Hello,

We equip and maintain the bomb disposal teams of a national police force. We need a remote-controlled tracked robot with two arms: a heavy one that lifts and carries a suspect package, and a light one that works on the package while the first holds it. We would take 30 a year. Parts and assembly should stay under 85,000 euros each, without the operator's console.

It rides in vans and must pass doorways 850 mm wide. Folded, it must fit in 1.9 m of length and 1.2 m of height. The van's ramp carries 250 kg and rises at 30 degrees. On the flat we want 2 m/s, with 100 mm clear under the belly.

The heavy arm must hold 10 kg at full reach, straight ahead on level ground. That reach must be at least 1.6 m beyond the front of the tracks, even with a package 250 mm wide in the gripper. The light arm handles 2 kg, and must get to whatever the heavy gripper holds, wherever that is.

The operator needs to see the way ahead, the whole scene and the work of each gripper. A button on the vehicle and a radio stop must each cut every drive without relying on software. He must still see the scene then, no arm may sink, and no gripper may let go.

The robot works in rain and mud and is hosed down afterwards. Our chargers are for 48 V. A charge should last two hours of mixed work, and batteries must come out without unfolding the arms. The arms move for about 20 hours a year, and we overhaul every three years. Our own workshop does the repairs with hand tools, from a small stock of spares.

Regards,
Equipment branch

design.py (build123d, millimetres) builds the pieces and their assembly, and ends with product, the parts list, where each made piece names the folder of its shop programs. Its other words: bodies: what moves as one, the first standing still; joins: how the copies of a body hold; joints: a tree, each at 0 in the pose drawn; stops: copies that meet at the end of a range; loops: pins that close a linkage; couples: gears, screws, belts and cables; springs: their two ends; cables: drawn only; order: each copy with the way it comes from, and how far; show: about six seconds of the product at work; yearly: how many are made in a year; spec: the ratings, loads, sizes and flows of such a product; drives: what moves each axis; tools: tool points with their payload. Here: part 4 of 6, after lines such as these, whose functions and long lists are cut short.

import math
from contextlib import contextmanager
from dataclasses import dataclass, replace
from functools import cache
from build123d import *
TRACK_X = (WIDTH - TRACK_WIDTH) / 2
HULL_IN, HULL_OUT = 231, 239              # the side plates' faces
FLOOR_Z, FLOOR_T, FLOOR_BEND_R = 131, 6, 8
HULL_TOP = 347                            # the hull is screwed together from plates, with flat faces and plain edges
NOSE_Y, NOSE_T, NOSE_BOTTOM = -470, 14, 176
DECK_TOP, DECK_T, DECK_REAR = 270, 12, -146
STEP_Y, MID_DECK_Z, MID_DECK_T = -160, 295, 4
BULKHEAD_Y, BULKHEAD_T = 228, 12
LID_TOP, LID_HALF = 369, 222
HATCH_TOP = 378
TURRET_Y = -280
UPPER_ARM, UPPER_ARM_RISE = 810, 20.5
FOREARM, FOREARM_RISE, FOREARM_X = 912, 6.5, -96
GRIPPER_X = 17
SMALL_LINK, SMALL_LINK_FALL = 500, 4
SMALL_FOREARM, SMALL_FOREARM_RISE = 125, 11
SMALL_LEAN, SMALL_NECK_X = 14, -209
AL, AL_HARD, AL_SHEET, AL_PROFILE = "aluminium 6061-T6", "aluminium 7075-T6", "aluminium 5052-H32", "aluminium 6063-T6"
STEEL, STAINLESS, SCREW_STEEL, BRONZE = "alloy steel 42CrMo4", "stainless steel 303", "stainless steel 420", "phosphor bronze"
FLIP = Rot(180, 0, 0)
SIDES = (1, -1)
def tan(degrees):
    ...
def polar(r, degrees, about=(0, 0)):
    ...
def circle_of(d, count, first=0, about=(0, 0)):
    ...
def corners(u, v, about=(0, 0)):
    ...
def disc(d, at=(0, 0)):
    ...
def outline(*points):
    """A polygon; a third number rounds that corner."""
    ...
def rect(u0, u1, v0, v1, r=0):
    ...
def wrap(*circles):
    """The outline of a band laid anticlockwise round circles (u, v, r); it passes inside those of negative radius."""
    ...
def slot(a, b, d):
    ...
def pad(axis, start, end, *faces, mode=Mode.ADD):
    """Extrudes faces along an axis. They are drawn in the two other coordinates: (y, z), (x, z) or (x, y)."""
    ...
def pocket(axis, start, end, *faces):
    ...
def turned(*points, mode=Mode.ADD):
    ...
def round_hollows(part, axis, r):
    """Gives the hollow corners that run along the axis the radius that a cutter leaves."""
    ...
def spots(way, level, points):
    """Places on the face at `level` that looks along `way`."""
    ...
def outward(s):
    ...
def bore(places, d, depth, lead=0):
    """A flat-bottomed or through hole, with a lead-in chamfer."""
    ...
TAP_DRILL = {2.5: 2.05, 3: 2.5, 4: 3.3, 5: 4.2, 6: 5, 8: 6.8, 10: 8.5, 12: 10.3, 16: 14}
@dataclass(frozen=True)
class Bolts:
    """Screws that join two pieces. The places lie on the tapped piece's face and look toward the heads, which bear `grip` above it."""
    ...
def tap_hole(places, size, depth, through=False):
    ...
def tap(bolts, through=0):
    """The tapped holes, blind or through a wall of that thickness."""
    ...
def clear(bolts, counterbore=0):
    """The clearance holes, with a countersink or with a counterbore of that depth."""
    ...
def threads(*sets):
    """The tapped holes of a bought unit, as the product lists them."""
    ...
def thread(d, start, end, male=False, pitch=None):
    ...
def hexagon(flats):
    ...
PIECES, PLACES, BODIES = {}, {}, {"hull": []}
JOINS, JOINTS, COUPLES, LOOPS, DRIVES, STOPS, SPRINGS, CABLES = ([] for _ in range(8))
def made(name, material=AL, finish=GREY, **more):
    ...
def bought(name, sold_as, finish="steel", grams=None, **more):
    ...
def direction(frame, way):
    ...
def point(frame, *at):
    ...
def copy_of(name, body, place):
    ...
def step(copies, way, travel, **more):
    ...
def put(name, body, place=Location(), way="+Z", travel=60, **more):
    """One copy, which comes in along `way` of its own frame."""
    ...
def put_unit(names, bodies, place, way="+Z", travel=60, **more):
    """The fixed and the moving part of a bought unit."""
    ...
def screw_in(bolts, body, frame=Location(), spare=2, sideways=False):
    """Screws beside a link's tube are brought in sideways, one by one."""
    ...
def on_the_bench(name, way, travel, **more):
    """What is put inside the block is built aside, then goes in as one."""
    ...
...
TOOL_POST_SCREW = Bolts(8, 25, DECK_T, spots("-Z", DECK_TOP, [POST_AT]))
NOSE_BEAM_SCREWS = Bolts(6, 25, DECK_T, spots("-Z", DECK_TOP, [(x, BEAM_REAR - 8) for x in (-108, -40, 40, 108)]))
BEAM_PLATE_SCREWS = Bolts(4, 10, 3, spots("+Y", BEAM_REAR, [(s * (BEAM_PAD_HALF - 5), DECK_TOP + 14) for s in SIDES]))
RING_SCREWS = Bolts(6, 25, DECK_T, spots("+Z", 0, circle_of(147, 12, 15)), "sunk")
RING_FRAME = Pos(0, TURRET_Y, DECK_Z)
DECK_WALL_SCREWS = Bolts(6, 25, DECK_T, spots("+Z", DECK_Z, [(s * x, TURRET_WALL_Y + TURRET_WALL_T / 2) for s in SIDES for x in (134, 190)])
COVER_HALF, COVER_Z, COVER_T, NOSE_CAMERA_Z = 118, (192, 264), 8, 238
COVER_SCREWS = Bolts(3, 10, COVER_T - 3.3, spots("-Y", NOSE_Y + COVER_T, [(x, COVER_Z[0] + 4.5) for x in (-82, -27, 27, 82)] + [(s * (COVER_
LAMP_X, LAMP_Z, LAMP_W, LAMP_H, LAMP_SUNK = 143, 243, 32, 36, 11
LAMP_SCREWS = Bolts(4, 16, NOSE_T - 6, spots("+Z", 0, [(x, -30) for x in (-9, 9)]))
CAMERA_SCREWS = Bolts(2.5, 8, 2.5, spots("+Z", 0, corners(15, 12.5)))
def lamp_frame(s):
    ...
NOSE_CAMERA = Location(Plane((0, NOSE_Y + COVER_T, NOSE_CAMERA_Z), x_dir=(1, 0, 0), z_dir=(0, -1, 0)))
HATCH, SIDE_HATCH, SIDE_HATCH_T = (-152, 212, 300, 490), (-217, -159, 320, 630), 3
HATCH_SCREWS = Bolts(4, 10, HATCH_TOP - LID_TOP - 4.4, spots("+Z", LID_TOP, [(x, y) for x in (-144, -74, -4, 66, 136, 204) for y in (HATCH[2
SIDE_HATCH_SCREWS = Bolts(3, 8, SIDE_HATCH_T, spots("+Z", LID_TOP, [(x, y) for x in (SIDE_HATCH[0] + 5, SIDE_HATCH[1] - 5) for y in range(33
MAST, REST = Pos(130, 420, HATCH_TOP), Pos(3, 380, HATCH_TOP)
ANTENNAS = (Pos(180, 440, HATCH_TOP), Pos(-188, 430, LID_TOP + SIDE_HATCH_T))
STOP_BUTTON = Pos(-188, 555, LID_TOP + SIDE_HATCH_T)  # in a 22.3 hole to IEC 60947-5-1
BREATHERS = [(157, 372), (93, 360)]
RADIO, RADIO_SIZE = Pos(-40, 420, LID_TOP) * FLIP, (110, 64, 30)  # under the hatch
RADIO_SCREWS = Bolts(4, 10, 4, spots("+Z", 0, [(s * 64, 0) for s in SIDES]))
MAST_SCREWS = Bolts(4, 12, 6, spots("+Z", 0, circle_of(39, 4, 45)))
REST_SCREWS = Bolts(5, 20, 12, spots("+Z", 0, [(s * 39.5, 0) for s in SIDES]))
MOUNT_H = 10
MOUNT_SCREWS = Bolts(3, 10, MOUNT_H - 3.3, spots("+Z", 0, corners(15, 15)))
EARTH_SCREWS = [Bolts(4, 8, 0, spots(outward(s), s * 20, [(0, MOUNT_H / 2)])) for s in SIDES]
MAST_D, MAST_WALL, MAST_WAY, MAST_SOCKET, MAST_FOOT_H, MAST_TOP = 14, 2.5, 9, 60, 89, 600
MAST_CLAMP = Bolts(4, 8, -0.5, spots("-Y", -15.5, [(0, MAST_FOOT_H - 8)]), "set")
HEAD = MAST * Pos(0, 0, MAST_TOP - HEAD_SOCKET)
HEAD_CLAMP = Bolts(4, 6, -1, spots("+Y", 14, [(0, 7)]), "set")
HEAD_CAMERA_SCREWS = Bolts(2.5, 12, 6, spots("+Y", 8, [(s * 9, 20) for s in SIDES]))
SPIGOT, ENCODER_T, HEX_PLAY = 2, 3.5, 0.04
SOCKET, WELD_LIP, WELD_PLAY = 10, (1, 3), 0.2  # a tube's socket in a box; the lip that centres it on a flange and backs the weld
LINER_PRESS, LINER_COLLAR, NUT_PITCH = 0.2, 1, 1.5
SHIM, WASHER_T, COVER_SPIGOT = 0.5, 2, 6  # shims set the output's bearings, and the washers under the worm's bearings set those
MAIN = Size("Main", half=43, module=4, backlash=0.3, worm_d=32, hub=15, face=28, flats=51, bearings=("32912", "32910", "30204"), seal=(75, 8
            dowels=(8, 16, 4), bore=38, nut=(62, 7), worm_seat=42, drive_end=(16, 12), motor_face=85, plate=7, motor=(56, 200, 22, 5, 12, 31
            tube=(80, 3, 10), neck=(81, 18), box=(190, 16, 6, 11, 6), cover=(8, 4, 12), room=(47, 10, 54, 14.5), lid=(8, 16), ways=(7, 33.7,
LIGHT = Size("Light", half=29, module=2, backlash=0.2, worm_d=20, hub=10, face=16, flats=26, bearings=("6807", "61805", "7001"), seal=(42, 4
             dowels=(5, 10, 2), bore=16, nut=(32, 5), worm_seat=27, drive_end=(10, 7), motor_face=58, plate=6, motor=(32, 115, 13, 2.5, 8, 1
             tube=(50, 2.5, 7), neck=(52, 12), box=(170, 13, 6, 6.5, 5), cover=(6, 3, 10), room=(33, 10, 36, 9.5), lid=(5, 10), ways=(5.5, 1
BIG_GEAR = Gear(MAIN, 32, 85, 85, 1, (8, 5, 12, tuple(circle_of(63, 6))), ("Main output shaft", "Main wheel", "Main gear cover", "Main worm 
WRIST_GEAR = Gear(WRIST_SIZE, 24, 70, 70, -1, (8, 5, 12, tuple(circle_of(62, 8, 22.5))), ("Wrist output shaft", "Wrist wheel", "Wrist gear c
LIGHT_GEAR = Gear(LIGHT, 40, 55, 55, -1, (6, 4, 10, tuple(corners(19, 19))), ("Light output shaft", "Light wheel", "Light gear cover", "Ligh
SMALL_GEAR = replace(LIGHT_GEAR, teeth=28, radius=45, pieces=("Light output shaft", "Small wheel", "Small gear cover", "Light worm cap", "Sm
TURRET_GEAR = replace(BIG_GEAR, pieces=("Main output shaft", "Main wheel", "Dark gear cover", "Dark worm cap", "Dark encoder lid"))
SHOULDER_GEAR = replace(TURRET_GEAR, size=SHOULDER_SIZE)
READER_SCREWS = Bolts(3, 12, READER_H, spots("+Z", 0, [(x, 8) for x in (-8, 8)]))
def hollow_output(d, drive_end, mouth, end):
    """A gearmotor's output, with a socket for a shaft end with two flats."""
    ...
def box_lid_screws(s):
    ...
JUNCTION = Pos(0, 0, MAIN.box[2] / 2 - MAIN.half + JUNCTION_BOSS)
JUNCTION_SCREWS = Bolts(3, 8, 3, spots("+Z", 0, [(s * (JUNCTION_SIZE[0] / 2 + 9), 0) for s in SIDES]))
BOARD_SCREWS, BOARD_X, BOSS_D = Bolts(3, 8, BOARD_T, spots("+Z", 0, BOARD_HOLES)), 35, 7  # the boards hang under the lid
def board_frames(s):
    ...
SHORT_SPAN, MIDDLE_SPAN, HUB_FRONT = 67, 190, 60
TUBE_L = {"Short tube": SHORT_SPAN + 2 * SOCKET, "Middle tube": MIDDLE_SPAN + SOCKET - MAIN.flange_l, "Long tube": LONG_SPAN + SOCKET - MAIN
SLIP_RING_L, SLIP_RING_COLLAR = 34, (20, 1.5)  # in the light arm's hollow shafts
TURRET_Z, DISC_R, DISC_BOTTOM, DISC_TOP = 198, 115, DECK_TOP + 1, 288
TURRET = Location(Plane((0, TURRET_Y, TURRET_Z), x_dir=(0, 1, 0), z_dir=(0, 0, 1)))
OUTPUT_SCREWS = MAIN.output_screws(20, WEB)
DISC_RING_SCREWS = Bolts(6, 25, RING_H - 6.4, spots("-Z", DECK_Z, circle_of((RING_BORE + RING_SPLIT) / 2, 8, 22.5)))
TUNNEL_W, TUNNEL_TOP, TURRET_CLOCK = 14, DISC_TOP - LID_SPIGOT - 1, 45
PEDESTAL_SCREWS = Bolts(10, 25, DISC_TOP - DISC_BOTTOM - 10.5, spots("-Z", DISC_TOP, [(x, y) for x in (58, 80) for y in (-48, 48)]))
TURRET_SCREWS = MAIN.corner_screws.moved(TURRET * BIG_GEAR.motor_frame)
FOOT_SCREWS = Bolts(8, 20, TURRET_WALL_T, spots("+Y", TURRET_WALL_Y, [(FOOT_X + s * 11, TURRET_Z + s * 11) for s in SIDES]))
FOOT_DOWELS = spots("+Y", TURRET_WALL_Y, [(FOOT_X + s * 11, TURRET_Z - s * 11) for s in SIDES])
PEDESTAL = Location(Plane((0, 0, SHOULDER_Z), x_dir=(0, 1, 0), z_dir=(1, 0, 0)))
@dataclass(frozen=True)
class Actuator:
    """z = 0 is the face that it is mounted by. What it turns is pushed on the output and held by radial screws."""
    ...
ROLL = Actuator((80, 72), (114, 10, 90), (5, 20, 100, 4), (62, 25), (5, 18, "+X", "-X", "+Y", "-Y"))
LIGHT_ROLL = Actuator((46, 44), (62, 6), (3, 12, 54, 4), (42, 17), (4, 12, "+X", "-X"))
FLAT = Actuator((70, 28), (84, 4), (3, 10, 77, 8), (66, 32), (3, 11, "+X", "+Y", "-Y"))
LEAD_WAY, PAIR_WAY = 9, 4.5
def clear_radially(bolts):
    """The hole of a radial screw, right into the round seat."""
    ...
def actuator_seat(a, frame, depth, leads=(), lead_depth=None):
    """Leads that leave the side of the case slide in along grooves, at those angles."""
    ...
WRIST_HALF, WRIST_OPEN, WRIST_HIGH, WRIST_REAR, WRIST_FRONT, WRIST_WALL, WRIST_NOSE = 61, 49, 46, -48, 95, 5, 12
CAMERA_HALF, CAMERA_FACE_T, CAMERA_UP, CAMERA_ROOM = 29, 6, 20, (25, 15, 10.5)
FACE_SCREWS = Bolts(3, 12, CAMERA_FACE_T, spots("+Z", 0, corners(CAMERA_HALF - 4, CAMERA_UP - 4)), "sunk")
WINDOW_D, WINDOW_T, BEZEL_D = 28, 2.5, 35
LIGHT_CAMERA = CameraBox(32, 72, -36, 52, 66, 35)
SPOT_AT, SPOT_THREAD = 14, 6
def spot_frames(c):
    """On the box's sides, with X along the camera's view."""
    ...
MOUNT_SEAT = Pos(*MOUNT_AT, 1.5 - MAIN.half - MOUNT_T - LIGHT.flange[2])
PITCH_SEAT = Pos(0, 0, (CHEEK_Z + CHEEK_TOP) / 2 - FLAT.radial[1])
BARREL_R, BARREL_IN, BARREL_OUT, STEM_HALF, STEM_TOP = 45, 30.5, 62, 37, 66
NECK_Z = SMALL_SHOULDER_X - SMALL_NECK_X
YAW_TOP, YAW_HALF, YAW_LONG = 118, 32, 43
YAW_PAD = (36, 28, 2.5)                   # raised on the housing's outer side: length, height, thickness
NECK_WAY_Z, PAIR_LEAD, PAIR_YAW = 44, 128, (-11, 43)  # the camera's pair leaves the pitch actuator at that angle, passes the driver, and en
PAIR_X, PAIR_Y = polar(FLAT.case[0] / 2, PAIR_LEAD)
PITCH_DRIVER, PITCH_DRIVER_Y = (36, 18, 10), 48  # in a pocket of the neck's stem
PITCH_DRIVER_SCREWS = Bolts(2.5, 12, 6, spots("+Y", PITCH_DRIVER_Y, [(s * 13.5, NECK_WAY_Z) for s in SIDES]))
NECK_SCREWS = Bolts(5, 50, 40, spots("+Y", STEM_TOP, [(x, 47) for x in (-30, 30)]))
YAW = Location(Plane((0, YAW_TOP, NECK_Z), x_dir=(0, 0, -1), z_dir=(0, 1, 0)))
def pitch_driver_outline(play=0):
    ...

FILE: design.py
@made("Neck")
def make_neck():
    with BuildPart() as neck:
        pad("Z", BARREL_IN, BARREL_OUT, wrap((0, 0, BARREL_R), (STEM_HALF, STEM_TOP, 0), (-STEM_HALF, STEM_TOP, 0)))
        pocket("Z", PITCH_SEAT.position.Z, BARREL_OUT, disc(FLAT.flange[0] + 0.4))
        actuator_seat(FLAT, PITCH_SEAT, FLAT.case[1], leads=[90, PAIR_LEAD], lead_depth=PITCH_SEAT.position.Z - NECK_WAY_Z + 6)
        pocket("Y", PITCH_DRIVER_Y, STEM_TOP, pitch_driver_outline(0.5))
        bore(spots("+Y", PITCH_DRIVER_Y, [(0, NECK_WAY_Z)]), LEAD_WAY - 1, PITCH_DRIVER_Y - FLAT.case[0] / 2)
        pocket("Y", PITCH_DRIVER_Y + 6, STEM_TOP, slot((PAIR_X, NECK_WAY_Z), (0, NECK_WAY_Z), PAIR_WAY + 2))
        bore(spots("+Y", PITCH_DRIVER_Y + 6, [(PAIR_X, NECK_WAY_Z)]), PAIR_WAY, PITCH_DRIVER_Y + 6 - PAIR_Y)
        tap(NECK_SCREWS)
        tap(PITCH_DRIVER_SCREWS)
    return neck.part


@bought("Pitch driver", "potted servo driver 48 V 3 A with brake output and two fixing holes, CAN", "#202022 plastic", 14)
def make_pitch_driver():
    with BuildPart() as driver:
        pad("Y", PITCH_DRIVER_Y, PITCH_DRIVER_Y + PITCH_DRIVER[2], pitch_driver_outline())
        clear(PITCH_DRIVER_SCREWS, PITCH_DRIVER[2] - PITCH_DRIVER_SCREWS.grip)
    return driver.part


@made("Yaw housing")
def make_yaw_housing():
    with BuildPart() as housing:
        pad("Y", STEM_TOP, YAW_TOP, rect(-YAW_LONG, YAW_LONG, NECK_Z - YAW_HALF, NECK_Z + YAW_HALF, 20))
        pad("Y", STEM_TOP, STEM_TOP + YAW_PAD[1], outline(*((k * (YAW_PAD[0] / 2 + run), NECK_Z + YAW_HALF + rise) for k in SIDES for run, rise in ((4, 0), (0, YAW_PAD[2]))[::k])))
        actuator_seat(LIGHT_ROLL, YAW, LIGHT_ROLL.case[1] + 4)
        bore(spots("-Y", STEM_TOP, [(0, NECK_WAY_Z)]), LEAD_WAY, 10)
        bore(spots("-Y", STEM_TOP, [PAIR_YAW]), PAIR_WAY, 10)
        clear(NECK_SCREWS, YAW_TOP - STEM_TOP - NECK_SCREWS.grip)
    return housing.part


# The head is drawn about the light gripper's roll axis Z, with Y up through the yaw axis.
HEAD_UP, HEAD_HALF, HEAD_REAR, HEAD_FRONT, CHIN_FRONT, CHIN_TOP = 175, 32, -40, 12, 58, -32
HEAD_BOTTOM = YAW_TOP + LIGHT_ROLL.flange[1] + 1 - HEAD_UP
HEAD_YAW = Location(Plane((0, YAW_TOP - HEAD_UP, 0), x_dir=(1, 0, 0), z_dir=(0, 1, 0)))
HEAD_SCREWS = LIGHT_ROLL.radial_screws(HEAD_HALF, 16)
HEAD_LID_SCREWS = Bolts(3, 10, 3, spots("-Z", HEAD_REAR, corners(HEAD_HALF - 4, HEAD_HALF - 4)), "sunk")
CHIN_LAMP = spots("+Z", CHIN_FRONT - 9, [(0, (HEAD_BOTTOM + CHIN_TOP) / 2)])[0]
NAPE_SOCKET = spots("-Z", HEAD_REAR, [(0, -38)])[0]
HEAD_PLUGS = [Bolts(3, 4, -0.5, spots(way, z, [(s * 10.5, at.position.Y) for s in SIDES]), "set") for way, z, at in (("+Z", CHIN_FRONT, CHIN_LAMP), ("-Z", HEAD_REAR, NAPE_SOCKET))]  # they shut the holes for a lamp hood and a socket guard


@made("Light head")
def make_light_head():
    with BuildPart() as head:
        pad("X", -HEAD_HALF, HEAD_HALF, outline((HEAD_BOTTOM, HEAD_REAR, 6), (LIGHT_CAMERA.base, HEAD_REAR), (LIGHT_CAMERA.base, HEAD_FRONT), (CHIN_TOP, HEAD_FRONT), (CHIN_TOP, CHIN_FRONT), (HEAD_BOTTOM, CHIN_FRONT, 2)))
        actuator_seat(LIGHT_ROLL, Pos(0, 0, HEAD_FRONT), HEAD_FRONT - HEAD_REAR, leads=[90, 270])
        bore(spots("-Y", HEAD_BOTTOM, [(0, 0)]), LIGHT_ROLL.output[0] + 0.05, LIGHT_ROLL.output[1] - LIGHT_ROLL.flange[1] - 1, 0.4)
        bore(spots("-Y", HEAD_BOTTOM, [(0, 0)]), LEAD_WAY, -HEAD_BOTTOM - 15)
        bore(spots("+Y", LIGHT_CAMERA.base, [(0, LIGHT_CAMERA.way)]), 9, 14)
        for bolts in HEAD_SCREWS:
            clear_radially(bolts.moved(HEAD_YAW))
        bore([CHIN_LAMP * Pos(0, 0, 9)], 14.5, 9)
        tap_hole([CHIN_LAMP], SPOT_THREAD, 7)
        bore([CHIN_LAMP], 3.4, CHIN_FRONT - 9 - 2)
        tap_hole([NAPE_SOCKET], 8, 8)
        bore([NAPE_SOCKET], TAP_DRILL[8], -HEAD_REAR - 2)
        for bolts in (LIGHT_CAMERA.screws, HEAD_LID_SCREWS, *HEAD_PLUGS):
            tap(bolts)
    return head.part


@made("Light head lid")
def make_light_head_lid():
    with BuildPart() as lid:
        pad("Z", HEAD_REAR - HEAD_LID_SCREWS.grip, HEAD_REAR, rect(-HEAD_HALF, HEAD_HALF, -HEAD_HALF, HEAD_HALF, 3))
        pad("Z", HEAD_REAR - 7, HEAD_REAR, rect(-13, 13, -24, 24, 4))
        clear(HEAD_LID_SCREWS)
    return lid.part


# ================================================================ grippers


@dataclass(frozen=True)
class Gripper:
    name: str
    roll: Actuator
    sleeve: tuple              # diameter, length, radial screw length, palm screw size, length and pitch circle
    motor: tuple               # diameter, length, output diameter, screw size, screw length, pitch circle
    palm: tuple                # half width, half height, length, rear wall, front wall, half height of its window
    plate: tuple               # thickness, screw size, length, x, y, height of the pad round the screws
    screw: tuple               # thread, bearing; of the drive end: diameter, across its flats, length in the motor
    collar: tuple              # on the screw, between its two bearings: diameter, width
    outer: tuple               # the pivots, (x, z)
    inner: tuple
    link: float
    pins: tuple                # diameter at the outer link, diameter and x at the nut
    shoulder: tuple            # of the inner links' screws: diameter, length, thread, thread length, head diameter, head height
    thick: tuple               # half thickness of the outer link, of its tail
    boss: tuple                # radii: outer link, inner link at the finger
    finger: tuple              # length, x of the pad's face, length of the fork
    pad: tuple                 # thickness, length, half height, screw size, screw length
    opening: tuple

    def angle(self, opening):
        return math.degrees(math.asin((opening / 2 - self.finger[1] - self.outer[0]) / self.link))

    def nut_at(self, opening):
        turn = self.angle(opening) - self.mid
        return self.outer[1] + self.lever * tan(turn)

    mid = property(lambda g: round((g.angle(0) + g.angle(g.opening[1])) / 2))
    lever = property(lambda g: g.outer[0] - g.pins[2])
    offset = property(lambda g: (g.inner[0] - g.outer[0], g.inner[1] - g.outer[1]))
    bearing = property(lambda g: BEARINGS[g.screw[1]][1:4])
    seat = property(lambda g: g.palm[2] - 2 * g.bearing[2] - g.collar[1])
    nut_half = property(lambda g: g.bearing[0])
    pad_z = property(lambda g: g.finger[0] - g.pad[1] / 3)

    @property
    def motor_screws(self):
        return Bolts(*self.motor[3:5], self.palm[3], spots("+Z", 0, circle_of(self.motor[5], 4, 45)))

    @property
    def sleeve_screws(self):
        size, length, pitch_circle = self.sleeve[3:]
        return Bolts(size, length, length - 2 * size, spots("-Z", 0, corners(*polar(pitch_circle / 2, 62))))

    @property
    def plate_screws(self):
        thick, size, length, x, y, _ = self.plate
        return Bolts(size, length, thick - size - 0.4, spots("+Z", self.palm[2], corners(x, y)))

    @property
    def pad_screws(self):
        thick, _, high, size, length = self.pad
        return Bolts(size, length, length - thick + 1, spots("+X", self.finger[1] + thick, [(k * 0.45 * high, self.pad_z) for k in SIDES]))

    @property
    def roll_frame(self):
        return Pos(0, 0, -self.sleeve[1] - self.roll.flange[1] - 1)

    @property
    def radial_screws(self):
        return [bolts.moved(self.roll_frame) for bolts in self.roll.radial_screws(self.sleeve[0] / 2, self.sleeve[2])]


MAIN_GRIPPER = Gripper("Main", ROLL, sleeve=(76, 57, 16, 5, 45, 52), motor=(40, 38, 14, 3, 16, 23), palm=(33, 30, 103, 10, 22, 18), plate=(8, 5, 12, 13.5, 15.5, 0), screw=(8, "7001", 6.4, 5, 14),
                       collar=(16, 3), outer=(45, 48), inner=(11, 72), link=175, pins=(10, 10, 16), shoulder=(10, 12, 8, 11, 16, 6), thick=(13, 10), boss=(14, 20), finger=(120, -60, 72),
                       pad=(8, 66, 35, 5, 20), opening=(90, 280))
LIGHT_GRIPPER = Gripper("Light", LIGHT_ROLL, sleeve=(50, 43, 10, 3, 35, 34), motor=(26, 29, 9, 2.5, 10, 15), palm=(22, 19, 66, 6, 16, 11), plate=(5, 3, 8, 9, 10, 1.5), screw=(8, "719/8", 5, 4, 10),
                        collar=(11, 2), outer=(28, 28), inner=(7, 46), link=100, pins=(5, 4, 12.5), shoulder=(5, 6, 4, 7, 9, 3), thick=(8, 3.5), boss=(8, 9), finger=(80, -33.5, 40),
                        pad=(5, 48, 18, 3, 12), opening=(125, 150))
JAW_MOTOR, LIGHT_JAW_MOTOR = (f"flat gear motor with driver and absolute encoder, {rating}" for rating in ("24 V 50 W, 6.5 N m, 150 rpm running light", "48 V 12 W, 1.3 N m, 150 rpm running light"))
SIDE_PLAY, END_FLOAT = 0.3, 1             # the screw floats in the motor's output, which takes no thrust


def gripper_sleeve(g):
    d, length = g.sleeve[:2]
    floor, seat = g.roll.output[1] - g.roll.flange[1] - 1 - length, g.roll.output[0] / 2 + 0.025
    with BuildPart() as sleeve:
        turned((seat, -length, 0.4), (d / 2, -length, 0.4), (d / 2, 0, 2), (g.motor[0] / 2 + 0.1, 0), (g.motor[0] / 2 + 0.1, floor), (seat, floor))
        clear(g.sleeve_screws, -floor - g.sleeve_screws.grip)
        for bolts in g.radial_screws:
            clear_radially(bolts)
    return sleeve.part


def gripper_palm(g):
    half, high, length, rear, front, window_half = g.palm
    ears = [(k * g.outer[0], g.outer[1], g.boss[0]) for k in SIDES]
    with BuildPart() as palm:
        pad("Y", -high, high, wrap((-half, 0, 0), (half, 0, 0), ears[0], (half, length, 0), (-half, length, 0), ears[1]))
        pocket("X", -2 * half, 2 * half, rect(-window_half, window_half, rear, length - front, 0.6 * rear + 0.5))
        bore(spots("+Z", length, [(0, 0)]), g.bearing[1], length - g.seat, 0.4)
        bore(spots("+Z", length, [(0, 0)]), round(0.82 * g.bearing[1]), front + 2)
        bore(spots("-Z", 0, [(0, 0)]), g.motor[2] + 0.7, rear)
        bore(spots("+Y", high, [ear[:2] for ear in ears]), g.pins[0] - PRESS, 2 * high)
        tap_hole(spots("+Y", high, [(k * g.inner[0], g.inner[1]) for k in SIDES]), g.shoulder[2], 2 * high, through=True)
        clear(g.motor_screws)
        tap(g.sleeve_screws)
        tap(g.plate_screws)
    return palm.part


def palm_plate(g):
    """Takes the lead screw's thrust when the jaws close; the palm's shoulder takes it when they open."""
    half, high, length = g.palm[:3]
    thick, _, _, x, y, raised = g.plate
    with BuildPart() as plate:
        pad("Z", length, length + thick - raised, rect(-half + 1, half - 1, -high + 2, high - 2, 3))
        pad("Z", length, length + thick, rect(*widened((-x, x, -y, y, 0), 4.5)))
        pocket("Z", length, length + 1, disc(0.8 * g.bearing[1]))
        clear(g.plate_screws, g.plate[1] + 0.4)
    return plate.part


def jaw_motor(g):
    with BuildPart() as motor:
        pad("Z", -g.motor[1], 0, disc(g.motor[0]))
        pocket("Z", -8, 0, disc(g.motor[2] + 0.2))
        pocket("Z", -8, -4, disc(g.motor[2] + 2.2))
        tap(g.motor_screws)
    return motor.part


def jaw_motor_output(g):
    with BuildPart() as output:
        add(hollow_output(g.motor[2], g.screw[2:], g.palm[3] - END_FLOAT, -7.9))
        pad("Z", -7.9, -4.1, disc(g.motor[2] + 2) - disc(g.motor[2]))
    return output.part


def screw_thread(g):
    return g.palm[3], g.seat - 4


def lead_screw_outline(g, stock=0):
    """With that grinding stock on the journals."""
    d, _, end_d, _, engaged = g.screw
    start, journal, collar = g.palm[3], g.bearing[0] / 2 + stock, g.seat + g.bearing[2]
    tail = start - END_FLOAT - engaged
    return [(0, tail), (end_d / 2, tail, 0.4), (end_d / 2, start), (d / 2, start, 0.2), (d / 2, g.seat - 1), (journal, g.seat - 1, *[0.4 + stock] * (journal > d / 2)), (journal, collar),
            (g.collar[0] / 2, collar), (g.collar[0] / 2, collar + g.collar[1]), (journal, collar + g.collar[1]), (journal, g.palm[2], 0.4 + stock), (0, g.palm[2])]


def lead_screw(g):
    """The main one is hardened and tempered to 34 HRC and yields at 800 MPa. At the motor's peak of 7.8 N m its flats bear 210 MPa, and its drive end 240 in shear.
    The light one bears half of that, and stays soft."""
    (end_d, flats), shape = g.screw[2:4], lead_screw_outline(g)
    with BuildPart() as screw:
        turned(*shape)
        pocket("Z", shape[0][1], g.palm[3], *(rect(k * flats / 2, k * end_d, -end_d, end_d) for k in SIDES))
    return screw.part


def lead_screw_threads(g):
    return [thread(g.screw[0], *((0, 0, z) for z in screw_thread(g)), True)]


def jaw_nut(g):
    """Slides between the palm's plates, which keep it from turning."""
    _, pin, x = g.pins
    high, core = g.palm[5] - 0.05, 0.8 * g.screw[0]
    with BuildPart() as nut:
        pad("Y", -high, high, wrap((-core, -g.nut_half, 0), (core, -g.nut_half, 0), (x, 0, 0.9 * pin), (core, g.nut_half, 0), (-core, g.nut_half, 0), (-x, 0, 0.9 * pin)))
        pocket("Z", -g.nut_half, g.nut_half, *(rect(k * core, k * 3 * x, -g.thick[1] - SIDE_PLAY, g.thick[1] + SIDE_PLAY, 2.2) for k in SIDES))
        bore(spots("+Y", high, [(k * x, 0) for k in SIDES]), pin - PRESS, 2 * high)
        tap_hole(spots("+Z", g.nut_half, [(0, 0)]), g.screw[0], 2 * g.nut_half, through=True)
    return nut.part


def jaw_nut_threads(g):
    return [thread(g.screw[0], (0, 0, -g.nut_half), (0, 0, g.nut_half))]


def bowed(length, root, end, width, bow):
    """A link from the origin along the second coordinate, bowed toward the first."""
    r = length ** 2 / (8 * bow) + bow / 2
    along = [(0, 0), (bow, length / 2), (0, length)]
    sides = [[polar(r + k * width / 2, math.degrees(math.atan2(z - length / 2, x - bow + r)), (bow - r, length / 2)) for x, z in along] for k in SIDES]
    band = Face(Wire([Edge.make_three_point_arc(*sides[0]), Edge.make_line(sides[0][2], sides[1][2]), Edge.make_three_point_arc(*sides[1][::-1]), Edge.make_line(sides[1][0], sides[0][0])]))
    holes = [polar(r, a * math.degrees(math.asin(length / 2 / r)), (bow - r, length / 2)) for a in (-0.56, -0.28, -0.14, 0.14, 0.28, 0.52)]
    return [band, disc(2 * root), disc(2 * end, (0, length))], [slot(*holes[k:k + 2], round(0.42 * width)) for k in (0, 2, 4)]


def outer_link(g):
    thick, tail = g.thick
    pin, turn = g.pins[1], 180 + g.mid
    at = lambda t, s: polar(s, turn + 90, polar(t, turn))
    reach, root, tip = 1.25 * g.lever, 0.9 * g.boss[0], 1.2 * pin
    faces, windows = bowed(g.link, g.boss[0], g.boss[0], 1.6 * g.boss[0], 0.09 * g.link)
    with BuildPart() as link:
        pad("Y", -thick, thick, *faces)
        round_hollows(link, Axis.Y, thick / 2)
        pad("Y", -tail, tail, outline(at(0, -root), (*at(reach, -tip), pin / 4), (*at(reach, tip), pin / 4), at(0, root)))
        pocket("Y", -thick, thick, *windows, slot(at(g.lever - 0.5, 0), at(reach + pin, 0), pin + PIN_PLAY), *(disc(g.pins[0] + PIN_PLAY, (0, z)) for z in (0, g.link)))
    return link.part


def inner_link(g):
    d, length = g.shoulder[:2]
    faces, windows = bowed(g.link, g.inner[0] - 0.5, g.boss[1], 1.8 * (g.inner[0] - 0.5), 0.11 * g.link)
    with BuildPart() as link:
        pad("Y", 0, length - 0.2, *faces)
        round_hollows(link, Axis.Y, length / 2 + 1)
        pocket("Y", 0, length, *windows, *(disc(d + PIN_PLAY, (0, z)) for z in (0, g.link)))
    return link.part


def gripper_finger(g):
    """About its knuckle; the outer link lies in its fork."""
    length, face, fork = g.finger
    back, high, r = face + g.pad[0], g.palm[1], 0.75 * g.boss[0]
    with BuildPart() as finger:
        pad("Y", -high, high, wrap((0, 0, r), (back + r, length - 4, 3), (back, length - 1, 0), (back, g.offset[1] + g.boss[0], 0), (*g.offset, g.offset[0] - back - 0.5)))
        pocket("X", back, 2 * r, rect(-g.thick[0] - SIDE_PLAY, g.thick[0] + SIDE_PLAY, -3 * r, fork, g.thick[0] / 2 + 0.2))
        bore(spots("+Y", high, [(0, 0)]), g.pins[0] - PRESS, 2 * high)
        tap_hole(spots("+Y", high, [g.offset]), g.shoulder[2], 2 * high, through=True)
        clear(g.pad_screws, 4 * r)
    return finger.part


def jaw_pad(g):
    # The edges of the channel along it hold a pipe that lies along the tool
    thick, length, high = g.pad[:3]
    tip, face = g.finger[:2]
    with BuildPart() as jaw:
        pad("X", face, face + thick, rect(-high, high, tip - length, tip, 2))
        grooves = [tip - length * k / 12 for k in range(1, 12)]
        pocket("X", face, face + 0.8, *(rect(-high, high, z - length / 44, z + length / 44) for z in grooves if abs(z - g.pad_z) > g.pad[3]))
        pocket("Z", tip - length, tip, rect(face, face + 0.3 * thick, -0.28 * high, 0.28 * high))
        tap(g.pad_screws, through=thick)
    return jaw.part


def shoulder_screw(g):
    d, length, size, stud, head_d, head_h = g.shoulder
    with BuildPart() as screw:
        turned((0, -stud), (size / 2, -stud, 0.1 * size), (size / 2, 0), (d / 2, 0), (d / 2, length), (head_d / 2, length), (head_d / 2, length + head_h, 0.5), (0, length + head_h))
        pocket("Z", length + head_h / 3, length + head_h, hexagon(d / 2))
    return screw.part


def shoulder_thread(g):
    return [thread(g.shoulder[2], (0, 0, 0), (0, 0, -g.shoulder[3]), True)]


@made("Main sleeve")
def make_main_sleeve():
    return gripper_sleeve(MAIN_GRIPPER)


@made("Main palm", AL_HARD)
def make_main_palm():
    return gripper_palm(MAIN_GRIPPER)


@made("Main palm plate", AL_HARD)
def make_main_palm_plate():
    return palm_plate(MAIN_GRIPPER)


@made("Main lead screw", SCREW_STEEL, "stainless steel", threads=lead_screw_threads(MAIN_GRIPPER))
def make_main_lead_screw():
    return lead_screw(MAIN_GRIPPER)


@made("Main jaw nut", BRONZE, "bronze", threads=jaw_nut_threads(MAIN_GRIPPER))
def make_main_jaw_nut():
    return jaw_nut(MAIN_GRIPPER)


@made("Main outer link", AL_HARD)
def make_main_outer_link():
    return outer_link(MAIN_GRIPPER)


@made("Main inner link", AL_HARD)
def make_main_inner_link():
    return inner_link(MAIN_GRIPPER)


@made("Main finger", AL_HARD)
def make_main_finger():
    return gripper_finger(MAIN_GRIPPER)


@made("Main jaw pad", AL_HARD)
def make_main_jaw_pad():
    return jaw_pad(MAIN_GRIPPER)


@bought("Main jaw motor", JAW_MOTOR, "#2b2b2d paint", 260, threads=threads(MAIN_GRIPPER.motor_screws))
def make_main_jaw_motor():
    return jaw_motor(MAIN_GRIPPER)


@bought("Main jaw motor output", JAW_MOTOR, "steel", 15)
def make_main_jaw_motor_output():
    return jaw_motor_output(MAIN_GRIPPER)


@bought("Main shoulder screw", "socket shoulder screw 10 x 12, M8", "stainless steel", 20, threads=shoulder_thread(MAIN_GRIPPER))
def make_main_shoulder_screw():
    return shoulder_screw(MAIN_GRIPPER)


@made("Light sleeve")
def make_light_sleeve():
    return gripper_sleeve(LIGHT_GRIPPER)


@made("Light palm", AL_HARD)
def make_light_palm():
    return gripper_palm(LIGHT_GRIPPER)


@made("Light palm plate", AL_HARD)
def make_light_palm_plate():
    return palm_plate(LIGHT_GRIPPER)


@made("Light lead screw", SCREW_STEEL, "stainless steel", threads=lead_screw_threads(LIGHT_GRIPPER))
def make_light_lead_screw():
    return lead_screw(LIGHT_GRIPPER)


@made("Light jaw nut", BRONZE, "bronze", threads=jaw_nut_threads(LIGHT_GRIPPER))
def make_light_jaw_nut():
    return jaw_nut(LIGHT_GRIPPER)


@made("Light outer link", AL_HARD)
def make_light_outer_link():
    return outer_link(LIGHT_GRIPPER)


@made("Light inner link", AL_HARD)
def make_light_inner_link():
    return inner_link(LIGHT_GRIPPER)


@made("Light finger", AL_HARD)
def make_light_finger():
    return gripper_finger(LIGHT_GRIPPER)


@made("Light jaw pad", STAINLESS, "stainless steel")
def make_light_jaw_pad():
    return jaw_pad(LIGHT_GRIPPER)


@bought("Light jaw motor", LIGHT_JAW_MOTOR, "#2b2b2d paint", 80, threads=threads(LIGHT_GRIPPER.motor_screws))
def make_light_jaw_motor():
    return jaw_motor(LIGHT_GRIPPER)


@bought("Light jaw motor output", LIGHT_JAW_MOTOR, "steel", 5)
def make_light_jaw_motor_output():
    return jaw_motor_output(LIGHT_GRIPPER)


@bought("Light shoulder screw", "socket shoulder screw 5 x 6, M4", "stainless steel", 3, threads=shoulder_thread(LIGHT_GRIPPER))
def make_light_shoulder_screw():
    return shoulder_screw(LIGHT_GRIPPER)


# ================================================================ assembly: the vehicle

SIDE_NAMES = {1: "left", -1: "right"}


def put_wheel(name, joint, carrier, s, at):
    """An axle that is screwed into its carrier, and the wheel on it."""
    axle = spots(outward(s), s * CRANK_OUT, [at])[0]
    middle = axle * Pos(0, 0, AXLE_COLLAR + WHEEL_BEARING_W / 2)
    put("Wheel axle", carrier, axle, travel=AXLE_STUD + 2)
    with on_the_bench(joint, direction(axle, "+Z"), 70):
        wheel = put(name, joint, middle)
        put_bearing("3204", carrier, joint, middle * Pos(0, 0, -WHEEL_BEARING_W / 2), travel=50)
        clip = put("Wheel circlip", joint, middle * Pos(0, 0, WHEEL_BEARING_W / 2), travel=30)
    JOINS.extend([[clip, wheel, "snap"], [put("Axle circlip", carrier, middle * Pos(0, 0, WHEEL_BEARING_W / 2), travel=30), f"Wheel axle-{len(PLACES['Wheel axle'])}", "snap"]])
    hinge(joint, carrier, joint, middle, "+Z" if s > 0 else "-Z")
    return joint, wheel


def put_side(s):
    """A side plate with its ledge, its track drive and its cranks."""
    side, drive = SIDE_NAMES[s], drive_frame(s)
    put(f"{side.title()} side plate", "hull")
    put("Side ledge", "hull", on_side(s, LEDGE_MID), "-X", 10)
    screw_in(mirrored(s, SIDE_LEDGE_SCREWS), "hull")
    motor = put_unit(("Track gearmotor", "Track gearmotor shaft"), ("hull", f"{side} track"), drive, "-Z", 100)
    screw_in(DRIVE_SCREWS, "hull", drive)
    hinge(f"{side} track", "hull", f"{side} track", drive, "+Z" if s > 0 else "-Z")
    DRIVES.append({"joint": f"{side} track", "by": motor, "rated": 100, "peak": 170, "speed": 1200, "brake": True})
    put_cranks(s)

def put_cranks(s):
    side, out = SIDE_NAMES[s], outward(s)
    for k, (y, lead) in enumerate(zip(PIVOT_Y, LEADS), 1):
        name, pivot = f"{side} crank {k}", spots(out, s * HULL_OUT, [(y, PIVOT_Z)])[0]
        with on_the_bench(name, direction(pivot, "+Z"), 10):
            crank = put("Crank", name, Pos(s * (CRANK_IN + CRANK_T / 2), y, PIVOT_Z) * Rot(0, 0, 90 - 90 * lead))
            JOINS.append([put("Crank bush", name, pivot * Pos(0, 0, CRANK_IN - HULL_OUT), "-Z", 30), crank, "press"])
        put("Pivot bolt", "hull", pivot, travel=65)
        put("Pivot nut", "hull", pivot * Pos(0, 0, -SIDE_T) * FLIP, travel=25)
        hinge(name, "hull", name, pivot, "-Z" if s == lead else "+Z", (0, BUMP))
        STOPS.extend({"joint": name, "at": end, "between": [crank, f"Spring rail-{(3 - s) // 2}"]} for end in (0, BUMP))


def put_running_gear(s):
    side, drive, over = SIDE_NAMES[s], drive_frame(s), Pos(0, 0, TAIL_Z) * Rot(0, 90 - 90 * s, 0) * Pos(0, 0, -TAIL_Z)
    for k, (y, spring) in enumerate(zip(ROAD_Y, ROAD_SPRINGS), 1):
        seat = Pos(s * (CRANK_IN + CRANK_T / 2), y, CRANK_PAD_Z - SPRING_SEAT)
        SPRINGS.append({"copy": put(spring.name, "hull", seat, travel=10), "from": [f"{side} crank {k}", point(seat, 0, 0, 0)], "to": ["hull", point(seat, 0, 0, spring.fitted)]})
    put("Spring rail", "hull", on_side(s, RAIL_MID), travel=END_SPRING.seat + 5)
    screw_in(RAIL_SCREWS, "hull", on_side(s, RAIL_MID))
    for y in (ROAD_Y[0], ROAD_Y[-1]):
        put("Spring cup", "hull", place := on_side(s, y) * Pos(0, y, RAIL_Z + RAIL_H), travel=CUP_H)
        screw_in(CUP_SCREWS, "hull", place)
    wheels = [put_wheel("Road wheel", f"{side} road wheel {k}", f"{side} crank {k}", s, (y, ROAD_Z)) for k, y in enumerate(ROAD_Y, 1)]
    with on_the_bench(f"{side} beam", [s, 0, 0], 10):
        put("Track beam", "hull", on_side(s, BEAM_MID))
        for y, z in CARRIERS:
            put("Carrier post", "hull", place := on_side(s, y) * Pos(0, y, HULL_TOP), travel=10)
            screw_in(POST_SCREWS, "hull", place)
    screw_in(BEAM_SCREWS, "hull", on_side(s, BEAM_MID))
    wheels += [put_wheel("Carrier roller", f"{side} carrier roller {k}", "hull", s, at) for k, at in enumerate(CARRIERS, 1)]
    put("Sprocket hub", f"{side} track", drive, travel=70)
    put("Shaft end washer", f"{side} track", drive * Pos(0, 0, HUB_TO), travel=10)
    screw_in(SHAFT_END_SCREW, f"{side} track", drive)
    sprocket = put("Sprocket", f"{side} track", drive, travel=50)
    screw_in(SPROCKET_SCREWS, f"{side} track", drive)
    front_clamp, rear_clamp = (replace(IDLER_SCREWS, places=(p,)) for p in IDLER_SCREWS.places)
    front_washer, rear_washer = (over * p * Pos(0, 0, IDLER_SCREWS.grip - CLAMP_WASHER[2]) for p in IDLER_SCREWS.places)
    dowels = [put_dowel(*TONGUE_DOWEL, "hull", place, f"{side.title()} side plate-1") for place in spots(outward(s), s * HULL_IN, TONGUE_ENDS)]
    tongue = put("Idler tongue", "hull", over, "+X", 10)
    JOINS.extend([dowel, tongue, "press"] for dowel in dowels)
    put("Idler arm" if s > 0 else "Right idler arm", "hull", way=outward(s), travel=10)
    put("Clamp washer", "hull", rear_washer, travel=15)
    screw_in(rear_clamp, "hull", over)
    put("Tension lug", "hull", over, "+X", 10)
    screw_in(LUG_SCREWS, "hull", over)
    wheels.append(put_wheel("Idler", f"{side} idler", "hull", s, IDLER))
    # The endless track is laid over the wheels with the idler drawn back; then the tension screw pushes the idler forward, and both clamp screws are drawn tight.
    track = put("Track", "hull", Pos(s * TRACK_X, 0, 0), in_place="wound")
    with on_the_bench(f"{side} tension screw", [0, 1, 0], TENSION_L):
        screw_in(TENSION_SCREW, "hull", over)
        put("Tension nut", "hull", over * TENSION_SCREW.places[0], "-Z", TENSION_L)
    put("Clamp washer", "hull", front_washer, travel=15)
    screw_in(front_clamp, "hull", over)
    COUPLES.extend({"follows": joint, "drive": f"{side} track", "between": [wheel, sprocket], "belt": track} for joint, wheel in wheels)


def put_board(name, place, screws):
    step([copy_of("Board spacer", "hull", place * p) for p in screws.places], [0, 0, 1], 10)
    put(name, "hull", place * Pos(0, 0, SPACER_H), travel=10)
    screw_in(screws, "hull", place)


def put_camera(face, body):
    put("Camera module", body, face, "-Z", 10)
    screw_in(CAMERA_SCREWS, body, face)


@contextmanager
def cross_wall(wall, name):
    """It is built aside, plugged on the right side plate by its dowels, and screwed fast at once."""
    with on_the_bench(wall, [1, 0, 0], 9):
        plate = put(name, "hull")
        for place in side_dowels(1, wall) + side_dowels(-1, wall):
            put_dowel(*HULL_DOWEL, "hull", place * Pos(0, 0, -HULL_DOWEL_IN), plate)
        yield
    screw_in(side_screws(-1, wall), "hull")


def put_turret():
    """Over and under the front deck."""
    turret = Pos(0, TURRET_Y)
    put_unit(("Slewing ring outer", "Slewing ring inner"), ("hull", "turret"), RING_FRAME, "-Z", 10)
    screw_in(RING_SCREWS, "hull", RING_FRAME)
    with on_the_bench("turret", [0, 0, 1], 40):
        plate = put("Turret disc", "turret", turret)
        JOINS.append([put("Turret seal", "turret", turret * Pos(0, 0, DECK_TOP), "-Z", 35), plate, "press"])
        put("Pedestal seal", "turret", turret * Pos(0, 0, DISC_TOP), travel=5)
        put("Pedestal", "turret", turret * PEDESTAL, "+Y", 10)
        screw_in(PEDESTAL_SCREWS, "turret", turret)
    screw_in(DISC_RING_SCREWS, "turret", turret)
    with on_the_bench("turret drive", [0, 0, -1], 20):
        put_gear("turret", TURRET_GEAR, "Shoulder housing", TURRET, TURRET_CLOCK, "hull", "turret", (-150, 150), "Arm", 640, 17)
        arm = put("Torque arm", "hull", way="+Y", travel=220)
        screw_in(TURRET_SCREWS, "hull")
        for place in FOOT_DOWELS:
            put_dowel(*MAIN.dowels[:2], "hull", place * Pos(0, 0, -MAIN.dowels[1] / 2), arm)
    screw_in(OUTPUT_SCREWS, "turret", TURRET)
    put("Turret wall", "hull", way="+Y", travel=220)
    screw_in(FOOT_SCREWS, "hull")
    screw_in(DECK_WALL_SCREWS, "hull")


def put_hull():
    put_side(-1)
    with cross_wall("rear wall", "Rear wall"):
        for at in CAP_AT:
            with on_the_bench(f"rear cap {at[0]}", [0, 1, 0], 15):
                put("Rear cap", "hull", cap_frame(at))
                put_o_ring(CAP_BORE, CAP_GROOVE, "hull", cap_frame(at))
            screw_in(CAP_SCREWS, "hull", cap_frame(at))
    with cross_wall("bulkhead", "Rear bulkhead"):
        put("Deck ledge", "hull", way="-Y", travel=10)
        screw_in(LEDGE_SCREWS, "hull")
        for name, place in zip(("Main switch", "Charge socket"), spots("-Y", PANEL_Y, SOCKETS)):
            put(name, "hull", place, travel=40)
            put("Panel nut", "hull", place * Pos(0, 0, PANEL_Y - BULKHEAD_Y - BULKHEAD_T) * FLIP, travel=25)
        for place in spots("-Y", PANEL_Y, SMALL_SOCKETS):
            put("Service socket", "hull", place, travel=20)
    with cross_wall("nose", "Nose plate"):
        for s in SIDES:
            put("Nose lamp", "hull", lamp_frame(s), "-Z", 10)
            screw_in(LAMP_SCREWS, "hull", lamp_frame(s))
            JOINS.append([put("Lamp window", "hull", lamp_frame(s) * Pos(0, 0, NOSE_T - LAMP_SUNK), travel=15), "Nose plate-1", "glue"])
        put("Front cover seal", "hull", Pos(0, NOSE_Y + COVER_T) * Location(Plane.XZ), travel=12)
        with on_the_bench("front cover", [0, -1, 0], 40):
            cover = put("Front cover", "hull")
            put_camera(NOSE_CAMERA, "hull")
            JOINS.append([put("Nose window", "hull", NOSE_CAMERA * Pos(0, 0, COVER_T - 2.8), travel=10), cover, "glue"])
        screw_in(COVER_SCREWS, "hull")
    with cross_wall("deck", "Front deck"):
        for name, place, screws in (("Nose beam", Pos(), NOSE_BEAM_SCREWS), ("Beam plate", Pos(), BEAM_PLATE_SCREWS), ("Tool post", Pos(*POST_AT, DECK_TOP), TOOL_POST_SCREW)):
            put(name, "hull", place, travel=10)
            screw_in(screws, "hull")
        put_turret()
        with on_the_bench("deck step", [0, 0, 1], 10):
            put("Deck step", "hull")
            put("Centre ledge", "hull", way="+Y", travel=10)
            screw_in(CENTRE_LEDGE_FRONT, "hull")
        screw_in(STEP_SCREWS, "hull")
    screw_in(CENTRE_LEDGE_REAR, "hull")
    with on_the_bench("left side", [1, 0, 0], 160):
        put_side(1)
    screw_in(side_screws(1, *SIDE_DOWELS), "hull")
    with on_the_bench("floor", [0, 0, -1], 80):
        floor = put("Floor", "hull")
        for place in (pack * p for pack in PACKS for p in PACK_DOWELS):
            put_dowel(*PACK_DOWEL, "hull", place * Pos(0, 0, -FLOOR_T), floor)
        for name, (_, place) in UNITS.items():
            put(name, "hull", place, travel=10)
            screw_in(UNIT_SCREWS[name], "hull", place)
        put_board("Driver board", TURRET_BOARD, FLOOR_BOARD_SCREWS[0])
        put_board("Power board", POWER_BOARD, FLOOR_BOARD_SCREWS[1])
    screw_in(FLOOR_SCREWS, "hull")
    for s in SIDES:
        put(f"{SIDE_NAMES[s].title()} cheek", "hull", travel=90)
        screw_in(side_screws(s, "turret wall", "cheek"), "hull")
        put_running_gear(s)
    for place in PACKS:
        put("Battery pack", "hull", place, travel=MID_DECK_Z - FLOOR_Z)
    for s, name in zip(SIDES, ("Middle deck", "Right middle deck")):
        with on_the_bench(name.lower(), [0, 0, 1], 80):
            deck = put(name, "hull")
            put("Deck seal", "hull", Pos(s * HULL_IN / 2, 0, MID_DECK_Z) * Rot(0, 180, 0), travel=5)
            JOINS.extend([put("Pack pad", "hull", PACKS[s < 0] * Pos(*at, MID_DECK_Z - FLOOR_Z), "-Z", 5), deck, "glue"] for at in PACK_PADS)
            for at in PEGS * (s < 0):
                put("Peg washer", "hull", seat := Pos(*at, MID_DECK_Z + MID_DECK_T), travel=5)
                put("Tool peg", "hull", seat * Pos(0, 0, PEG_SEAL[2]), travel=PEG_STUD + 2)
                put("Peg nut", "hull", Pos(*at, MID_DECK_Z) * FLIP, travel=12)
    screw_in(MID_DECK_SCREWS, "hull")
    with on_the_bench("rear lid", [0, 0, 1], 10):
        put("Rear lid", "hull")
        put("Rear lid seal", "hull", Pos(0, 0, HULL_TOP) * Rot(0, 180, 0), travel=5)
        for name in ("Hatch seal", "Side hatch seal"):
            put(name, "hull", Pos(0, 0, LID_TOP), travel=5)
    screw_in(LID_SCREWS, "hull")
    with on_the_bench("hatch", [0, 0, 1], 50):
        put("Hatch", "hull")
        for name, place, screws in (("Radio", RADIO, RADIO_SCREWS), ("Arm rest", REST, REST_SCREWS), ("Mast foot", MAST, MAST_SCREWS)):
            put(name, "hull", place, travel=10)
            screw_in(screws, "hull", place)
        for at in BREATHERS:
            put("Breather", "hull", Pos(*at, HATCH_TOP), travel=10)
        put("Mast gland", "hull", MAST * Pos(0, 0, LID_TOP - HATCH_TOP) * FLIP, travel=10)
    screw_in(HATCH_SCREWS, "hull")
    with on_the_bench("side hatch", [0, 0, 1], 50):
        put("Side hatch", "hull")
        put("Stop button", "hull", STOP_BUTTON, travel=45)
        put("Stop button nut", "hull", STOP_BUTTON * Pos(0, 0, -SIDE_HATCH_T) * FLIP, travel=40)
    screw_in(SIDE_HATCH_SCREWS, "hull")
    for place in ANTENNAS:
        with on_the_bench(f"antenna mount {place.position.X:g}", [0, 0, 1], 10):
            put("Antenna mount", "hull", place)
            for bolts in EARTH_SCREWS:
                screw_in(bolts, "hull", place)
        screw_in(MOUNT_SCREWS, "hull", place)
        put_unit(("Antenna base", "Antenna whip", "Antenna coil"), ["hull"] * 3, place * Pos(0, 0, MOUNT_H), travel=15)
    # The mast's sockets and the camera's pocket are filled with adhesive sealant.
    tube = put("Mast tube", "hull", MAST * Pos(0, 0, MAST_FOOT_H - MAST_SOCKET), travel=MAST_SOCKET + 5)
    screw_in(MAST_CLAMP, "hull", MAST)
    head = put("Mast head", "hull", HEAD, travel=20)
    screw_in(HEAD_CLAMP, "hull", HEAD)
    JOINS.extend([[tube, "Mast foot-1", "glue"], [head, tube, "glue"], [put("Mast camera", "hull", HEAD, "-Y", 35), head, "glue"]])
    screw_in(HEAD_CAMERA_SCREWS, "hull", HEAD)


# ================================================================ assembly: the arms

SHOULDER = Pos(0, TURRET_Y) * PEDESTAL * Rot(0, 0, UPPER_ARM_RISE)
UPPER_LINK = SHOULDER * Pos(0, -BIG_GEAR.centres) * Rot(-90, 0, 0)
ELBOW = SHOULDER * Pos(UPPER_ARM, 0) * Rot(0, 180, 0)
ELBOW_HUB = ELBOW * Rot(0, 0, UPPER_ARM_RISE + FOREARM_RISE)
FORE_LINK = ELBOW_HUB * Pos(0, 0, -FOREARM_X) * Rot(-90, 0, 0)
WRIST = FORE_LINK * Pos(FOREARM, 0, -WRIST_GEAR.centres) * Rot(-90, 0, 0)
WRIST_BODY = WRIST * Rot(0, 0, FOREARM_RISE) * Location(Plane((0, 0, GRIPPER_X - FOREARM_X), x_dir=(0, 0, 1), z_dir=(1, 0, 0)))
LIGHT_SHOULDER = WRIST * MOUNT_SEAT * Rot(0, 0, FOREARM_RISE - SMALL_LINK_FALL)
LIGHT_LINK = LIGHT_SHOULDER * Pos(0, -LIGHT_GEAR.centres) * Rot(90, 0, 0) * Rot(0, 0, 180)
LIGHT_ELBOW = LIGHT_SHOULDER * Pos(-SMALL_LINK, SMALL_GEAR.centres - LIGHT_GEAR.centres) * Rot(0, 180, 0)
LIGHT_FOLD = 180 + SMALL_FOREARM_RISE - SMALL_LINK_FALL
LIGHT_FOREARM = LIGHT_ELBOW * Rot(0, 0, LIGHT_FOLD)
NECK = LIGHT_FOREARM * Pos(SMALL_FOREARM, 0) * Rot(0, 0, SMALL_LEAN - SMALL_FOREARM_RISE)
LIGHT_HEAD = NECK * Location(Plane((0, HEAD_UP, NECK_Z), x_dir=(0, 0, -1), z_dir=(1, 0, 0)))
MAIN_HAND = WRIST_BODY * Pos(0, 0, WRIST_FRONT) * MAIN_GRIPPER.roll_frame.inverse()
LIGHT_HAND = LIGHT_HEAD * Pos(0, 0, HEAD_FRONT) * LIGHT_GRIPPER.roll_frame.inverse()
UPPER_BOX = UPPER_LINK * Pos(MAIN.link_start + MIDDLE_SPAN + MAIN.box[0] / 2, 0)
FORE_BOXES = [FORE_LINK * Pos(HUB_FRONT + k * (SHORT_SPAN + MAIN.box[0]) - MAIN.box[0] / 2, 0) for k in (1, 2)]
LIGHT_BOX = LIGHT_LINK * Pos(SMALL_LINK / 2, 0)


# Folded for travel, the links lie in each other's way: these joints have their whole range once the others have been moved.
UNFOLDED = {"turret": {"shoulder": 70, "elbow": 70}, "elbow": {"shoulder": 70}, "wrist pitch": {"shoulder": 70, "elbow": 70},
            "light elbow": {"light shoulder": 90}, "light pitch": {"light shoulder": 90, "light elbow": 120}}


def put_gear(joint, gear, housing, frame, turned_by, case, output, limits, motor, torque, speed, case_moves=False):
    """A worm drive with its motor. The housing is on the body `case`, and the shaft, turned by that angle as drawn, on the body `output`."""
    s, (axle, wheel, cover, cap, lid), rotor = gear.size, gear.pieces, f"{joint} worm"
    shaft, motor_frame = frame * Rot(0, 0, turned_by), frame * gear.motor_frame
    worm_frame = frame * Location(Plane((0, -gear.centres, 0), x_dir=(0, 1, 0), z_dir=(gear.hand, 0, 0))) * Rot(0, 0, 180 + gear.hand * gear.teeth * (270 - turned_by))
    put(housing, case, frame)
    put_bearing(s.bearings[1], output, case, frame * Pos(0, 0, -s.hub - s.back[2]), travel=2 * s.half)
    with on_the_bench(f"{joint} shaft", direction(frame, "+Z"), 2 * s.half):
        axle = put(axle, output, shaft)
        for place in s.dowel_spots:
            put_dowel(*s.dowels[:2], output, shaft * place * Pos(0, 0, -s.dowels[1] / 2), axle)
        with on_the_bench(f"{joint} cover", direction(frame, "-Z"), 2 * s.half):
            lid_copy = put(cover, case, frame)
            put_o_ring(gear.cavity_d, gear.groove, case, frame)
            put(f"{s.name} shim", case, frame * Pos(0, 0, s.hub + s.front[2]), "-Z", 20)
            put_bearing(s.bearings[0], output, case, frame * Pos(0, 0, s.hub), "-Z", 20)
            JOINS.append([put(f"{s.name} shaft seal", case, frame * Pos(0, 0, min(s.half, s.flange[1]) - 1 - s.seal[1]), travel=15), lid_copy, "press"])
        wheel = put(wheel, output, shaft, "-Z", 2 * s.half)
    screw_in(gear.cover_screws, case, frame)
    put(f"{s.name} locknut", output, shaft * Pos(0, 0, s.nut_z), "-Z", 25)
    JOINS.append([put(f"{s.name} encoder ring", output, shaft * Pos(0, 0, s.nut_z - 0.5 - ENCODER_T), "-Z", 15), axle, "glue"])
    if s is LIGHT:
        JOINS.append([put("Slip ring", output, shaft * Pos(0, 0, s.flange[2]), travel=SLIP_RING_L + 5), axle, "glue"])
    put("Encoder head", case, frame * s.reader, travel=20)
    screw_in(READER_SCREWS, case, frame * s.reader)
    if lid:
        put(lid, case, frame, "-Z", 10)
        screw_in(gear.lid_screws, case, frame)
    screw = put(f"{s.name} worm", rotor, worm_frame, travel=s.motor_face + s.worm_end + 5, lead=round(s.lead, 4), at=point(worm_frame, 0, 0, 0))
    for end in (worm_frame, worm_frame * FLIP):
        put(f"{s.name} worm washer", rotor, end * Pos(0, 0, s.worm_seat - WASHER_T), travel=s.motor_face - s.worm_seat + 4)
        put_bearing(s.bearings[2], rotor, case, end * Pos(0, 0, s.worm_seat), travel=s.motor_face - s.worm_seat + 2)
    put(cap, case, motor_frame, "-Z", gear.cap_face - s.worm_end + 2)
    screw_in(gear.cap_screws, case, motor_frame)
    with on_the_bench(f"{joint} motor", direction(motor_frame, "+Z"), s.motor_face - s.worm_end + 2):
        plate = put(f"{s.name} motor plate", case, motor_frame)
        JOINS.extend([put(f"{s.name} cable bush", case, motor_frame * Pos(*at, s.motor_face + LINER_COLLAR), "-Z", 10), plate, "press"] for at in s.lanes)
        step(unit := [copy_of(f"{motor} gearmotor", case, motor_frame), copy_of(f"{motor} gearmotor output", rotor, worm_frame)], direction(motor_frame, "+Z"), 35)
        screw_in(s.motor_screws, case, motor_frame, spare=30)
    hinge(joint, *((output, case) if case_moves else (case, output)), frame, limits=limits, **({"after": UNFOLDED[joint]} if joint in UNFOLDED else {}))
    hinge(rotor, case, rotor, worm_frame)
    COUPLES.append({"follows": rotor, "drive": joint, "ratio": gear.teeth * gear.hand * (1 if case_moves else -1), "between": [screw, wheel]})
    DRIVES.append({"joint": joint, "by": unit, "rated": torque, "peak": torque if gear is SHOULDER_GEAR else 1.3 * torque, "speed": speed, "brake": True})


def weld_on(name, body, place, way, last):
    JOINS.append([put(name, body, place, way, SOCKET + 5), last, "weld"])
    return JOINS[-1][0]


def weld_link(s, body, link, last, start, *tubes):
    """From the piece `last` on: tubes, a box between each two, and a flange at the far end."""
    along = lambda x: link * spots("+X", x, [(0, 0)])[0]
    for k, tube in enumerate(tubes):
        if k:
            last = weld_on(f"{s.name} driver box", body, link * Pos(start - SOCKET + s.box[0] / 2, 0), "+X", last)
            start += s.box[0] - 2 * SOCKET
        last = weld_on(tube, body, along(start), "+Z", last)
        start += TUBE_L[tube]
    weld_on(f"{s.name} link flange", body, along(start + s.flange_l) * FLIP, "-Z", last)


def put_link(gear, frame, body, link, *tubes):
    """A welded link with a flange at each end goes over a gear's motor."""
    s = gear.size
    with on_the_bench(f"{body} weldment", direction(link, "+X"), s.motor[1] + 5):
        flange = put(f"{s.name} link flange", body, link * spots("+X", s.link_start, [(0, 0)])[0])
        weld_link(s, body, link, flange, s.link_start + s.flange_l, *tubes)
    screw_in(s.corner_screws, body, frame * gear.motor_frame, sideways=True)


def fill_box(s, body, middle, units, junction=False):
    if junction:
        put("Bus junction", body, middle * JUNCTION, travel=2 * s.half)
        screw_in(JUNCTION_SCREWS, body, middle * JUNCTION)
    with on_the_bench(f"{body} {units[0].lower()} lid", direction(middle, "+Z"), 30):
        put(f"{s.name} box lid", body, middle)
        for name, frame in zip(units, board_frames(s)):
            put(name, body, middle * frame, travel=10)
            screw_in(BOARD_SCREWS, body, middle * frame)
    screw_in(box_lid_screws(s), body, middle)


def put_actuator(name, a, joint, on, moves, frame, limits, torque, speed):
    unit = put_unit((name, name + " output"), (on, moves), frame, travel=a.case[1] + 5)
    screw_in(a.mounting, on, frame)
    hinge(joint, on, moves, frame, limits=limits)
    DRIVES.append({"joint": joint, "by": unit, "rated": torque, "peak": 2 * torque, "speed": speed, "brake": True})


def put_camera_box(name, c, body, frame, lamps=False):
    face = frame * c.frame
    with on_the_bench(name.lower(), direction(frame, "+Y"), 10):
        put(name, body, frame)
        put("Service socket", body, frame * c.socket, travel=10)
        for place in spot_frames(c) * lamps:
            put("Work lamp", body, frame * place, travel=10)
        with on_the_bench(f"{body} camera", direction(face, "+Z"), 30):
            plate = put("Camera face", body, face)
            put_camera(face, body)
            JOINS.append([put("Camera window", body, face * Pos(0, 0, CAMERA_FACE_T - WINDOW_T - 0.5), travel=10), plate, "glue"])
        screw_in(FACE_SCREWS, body, face)
    screw_in(c.screws, body, frame)
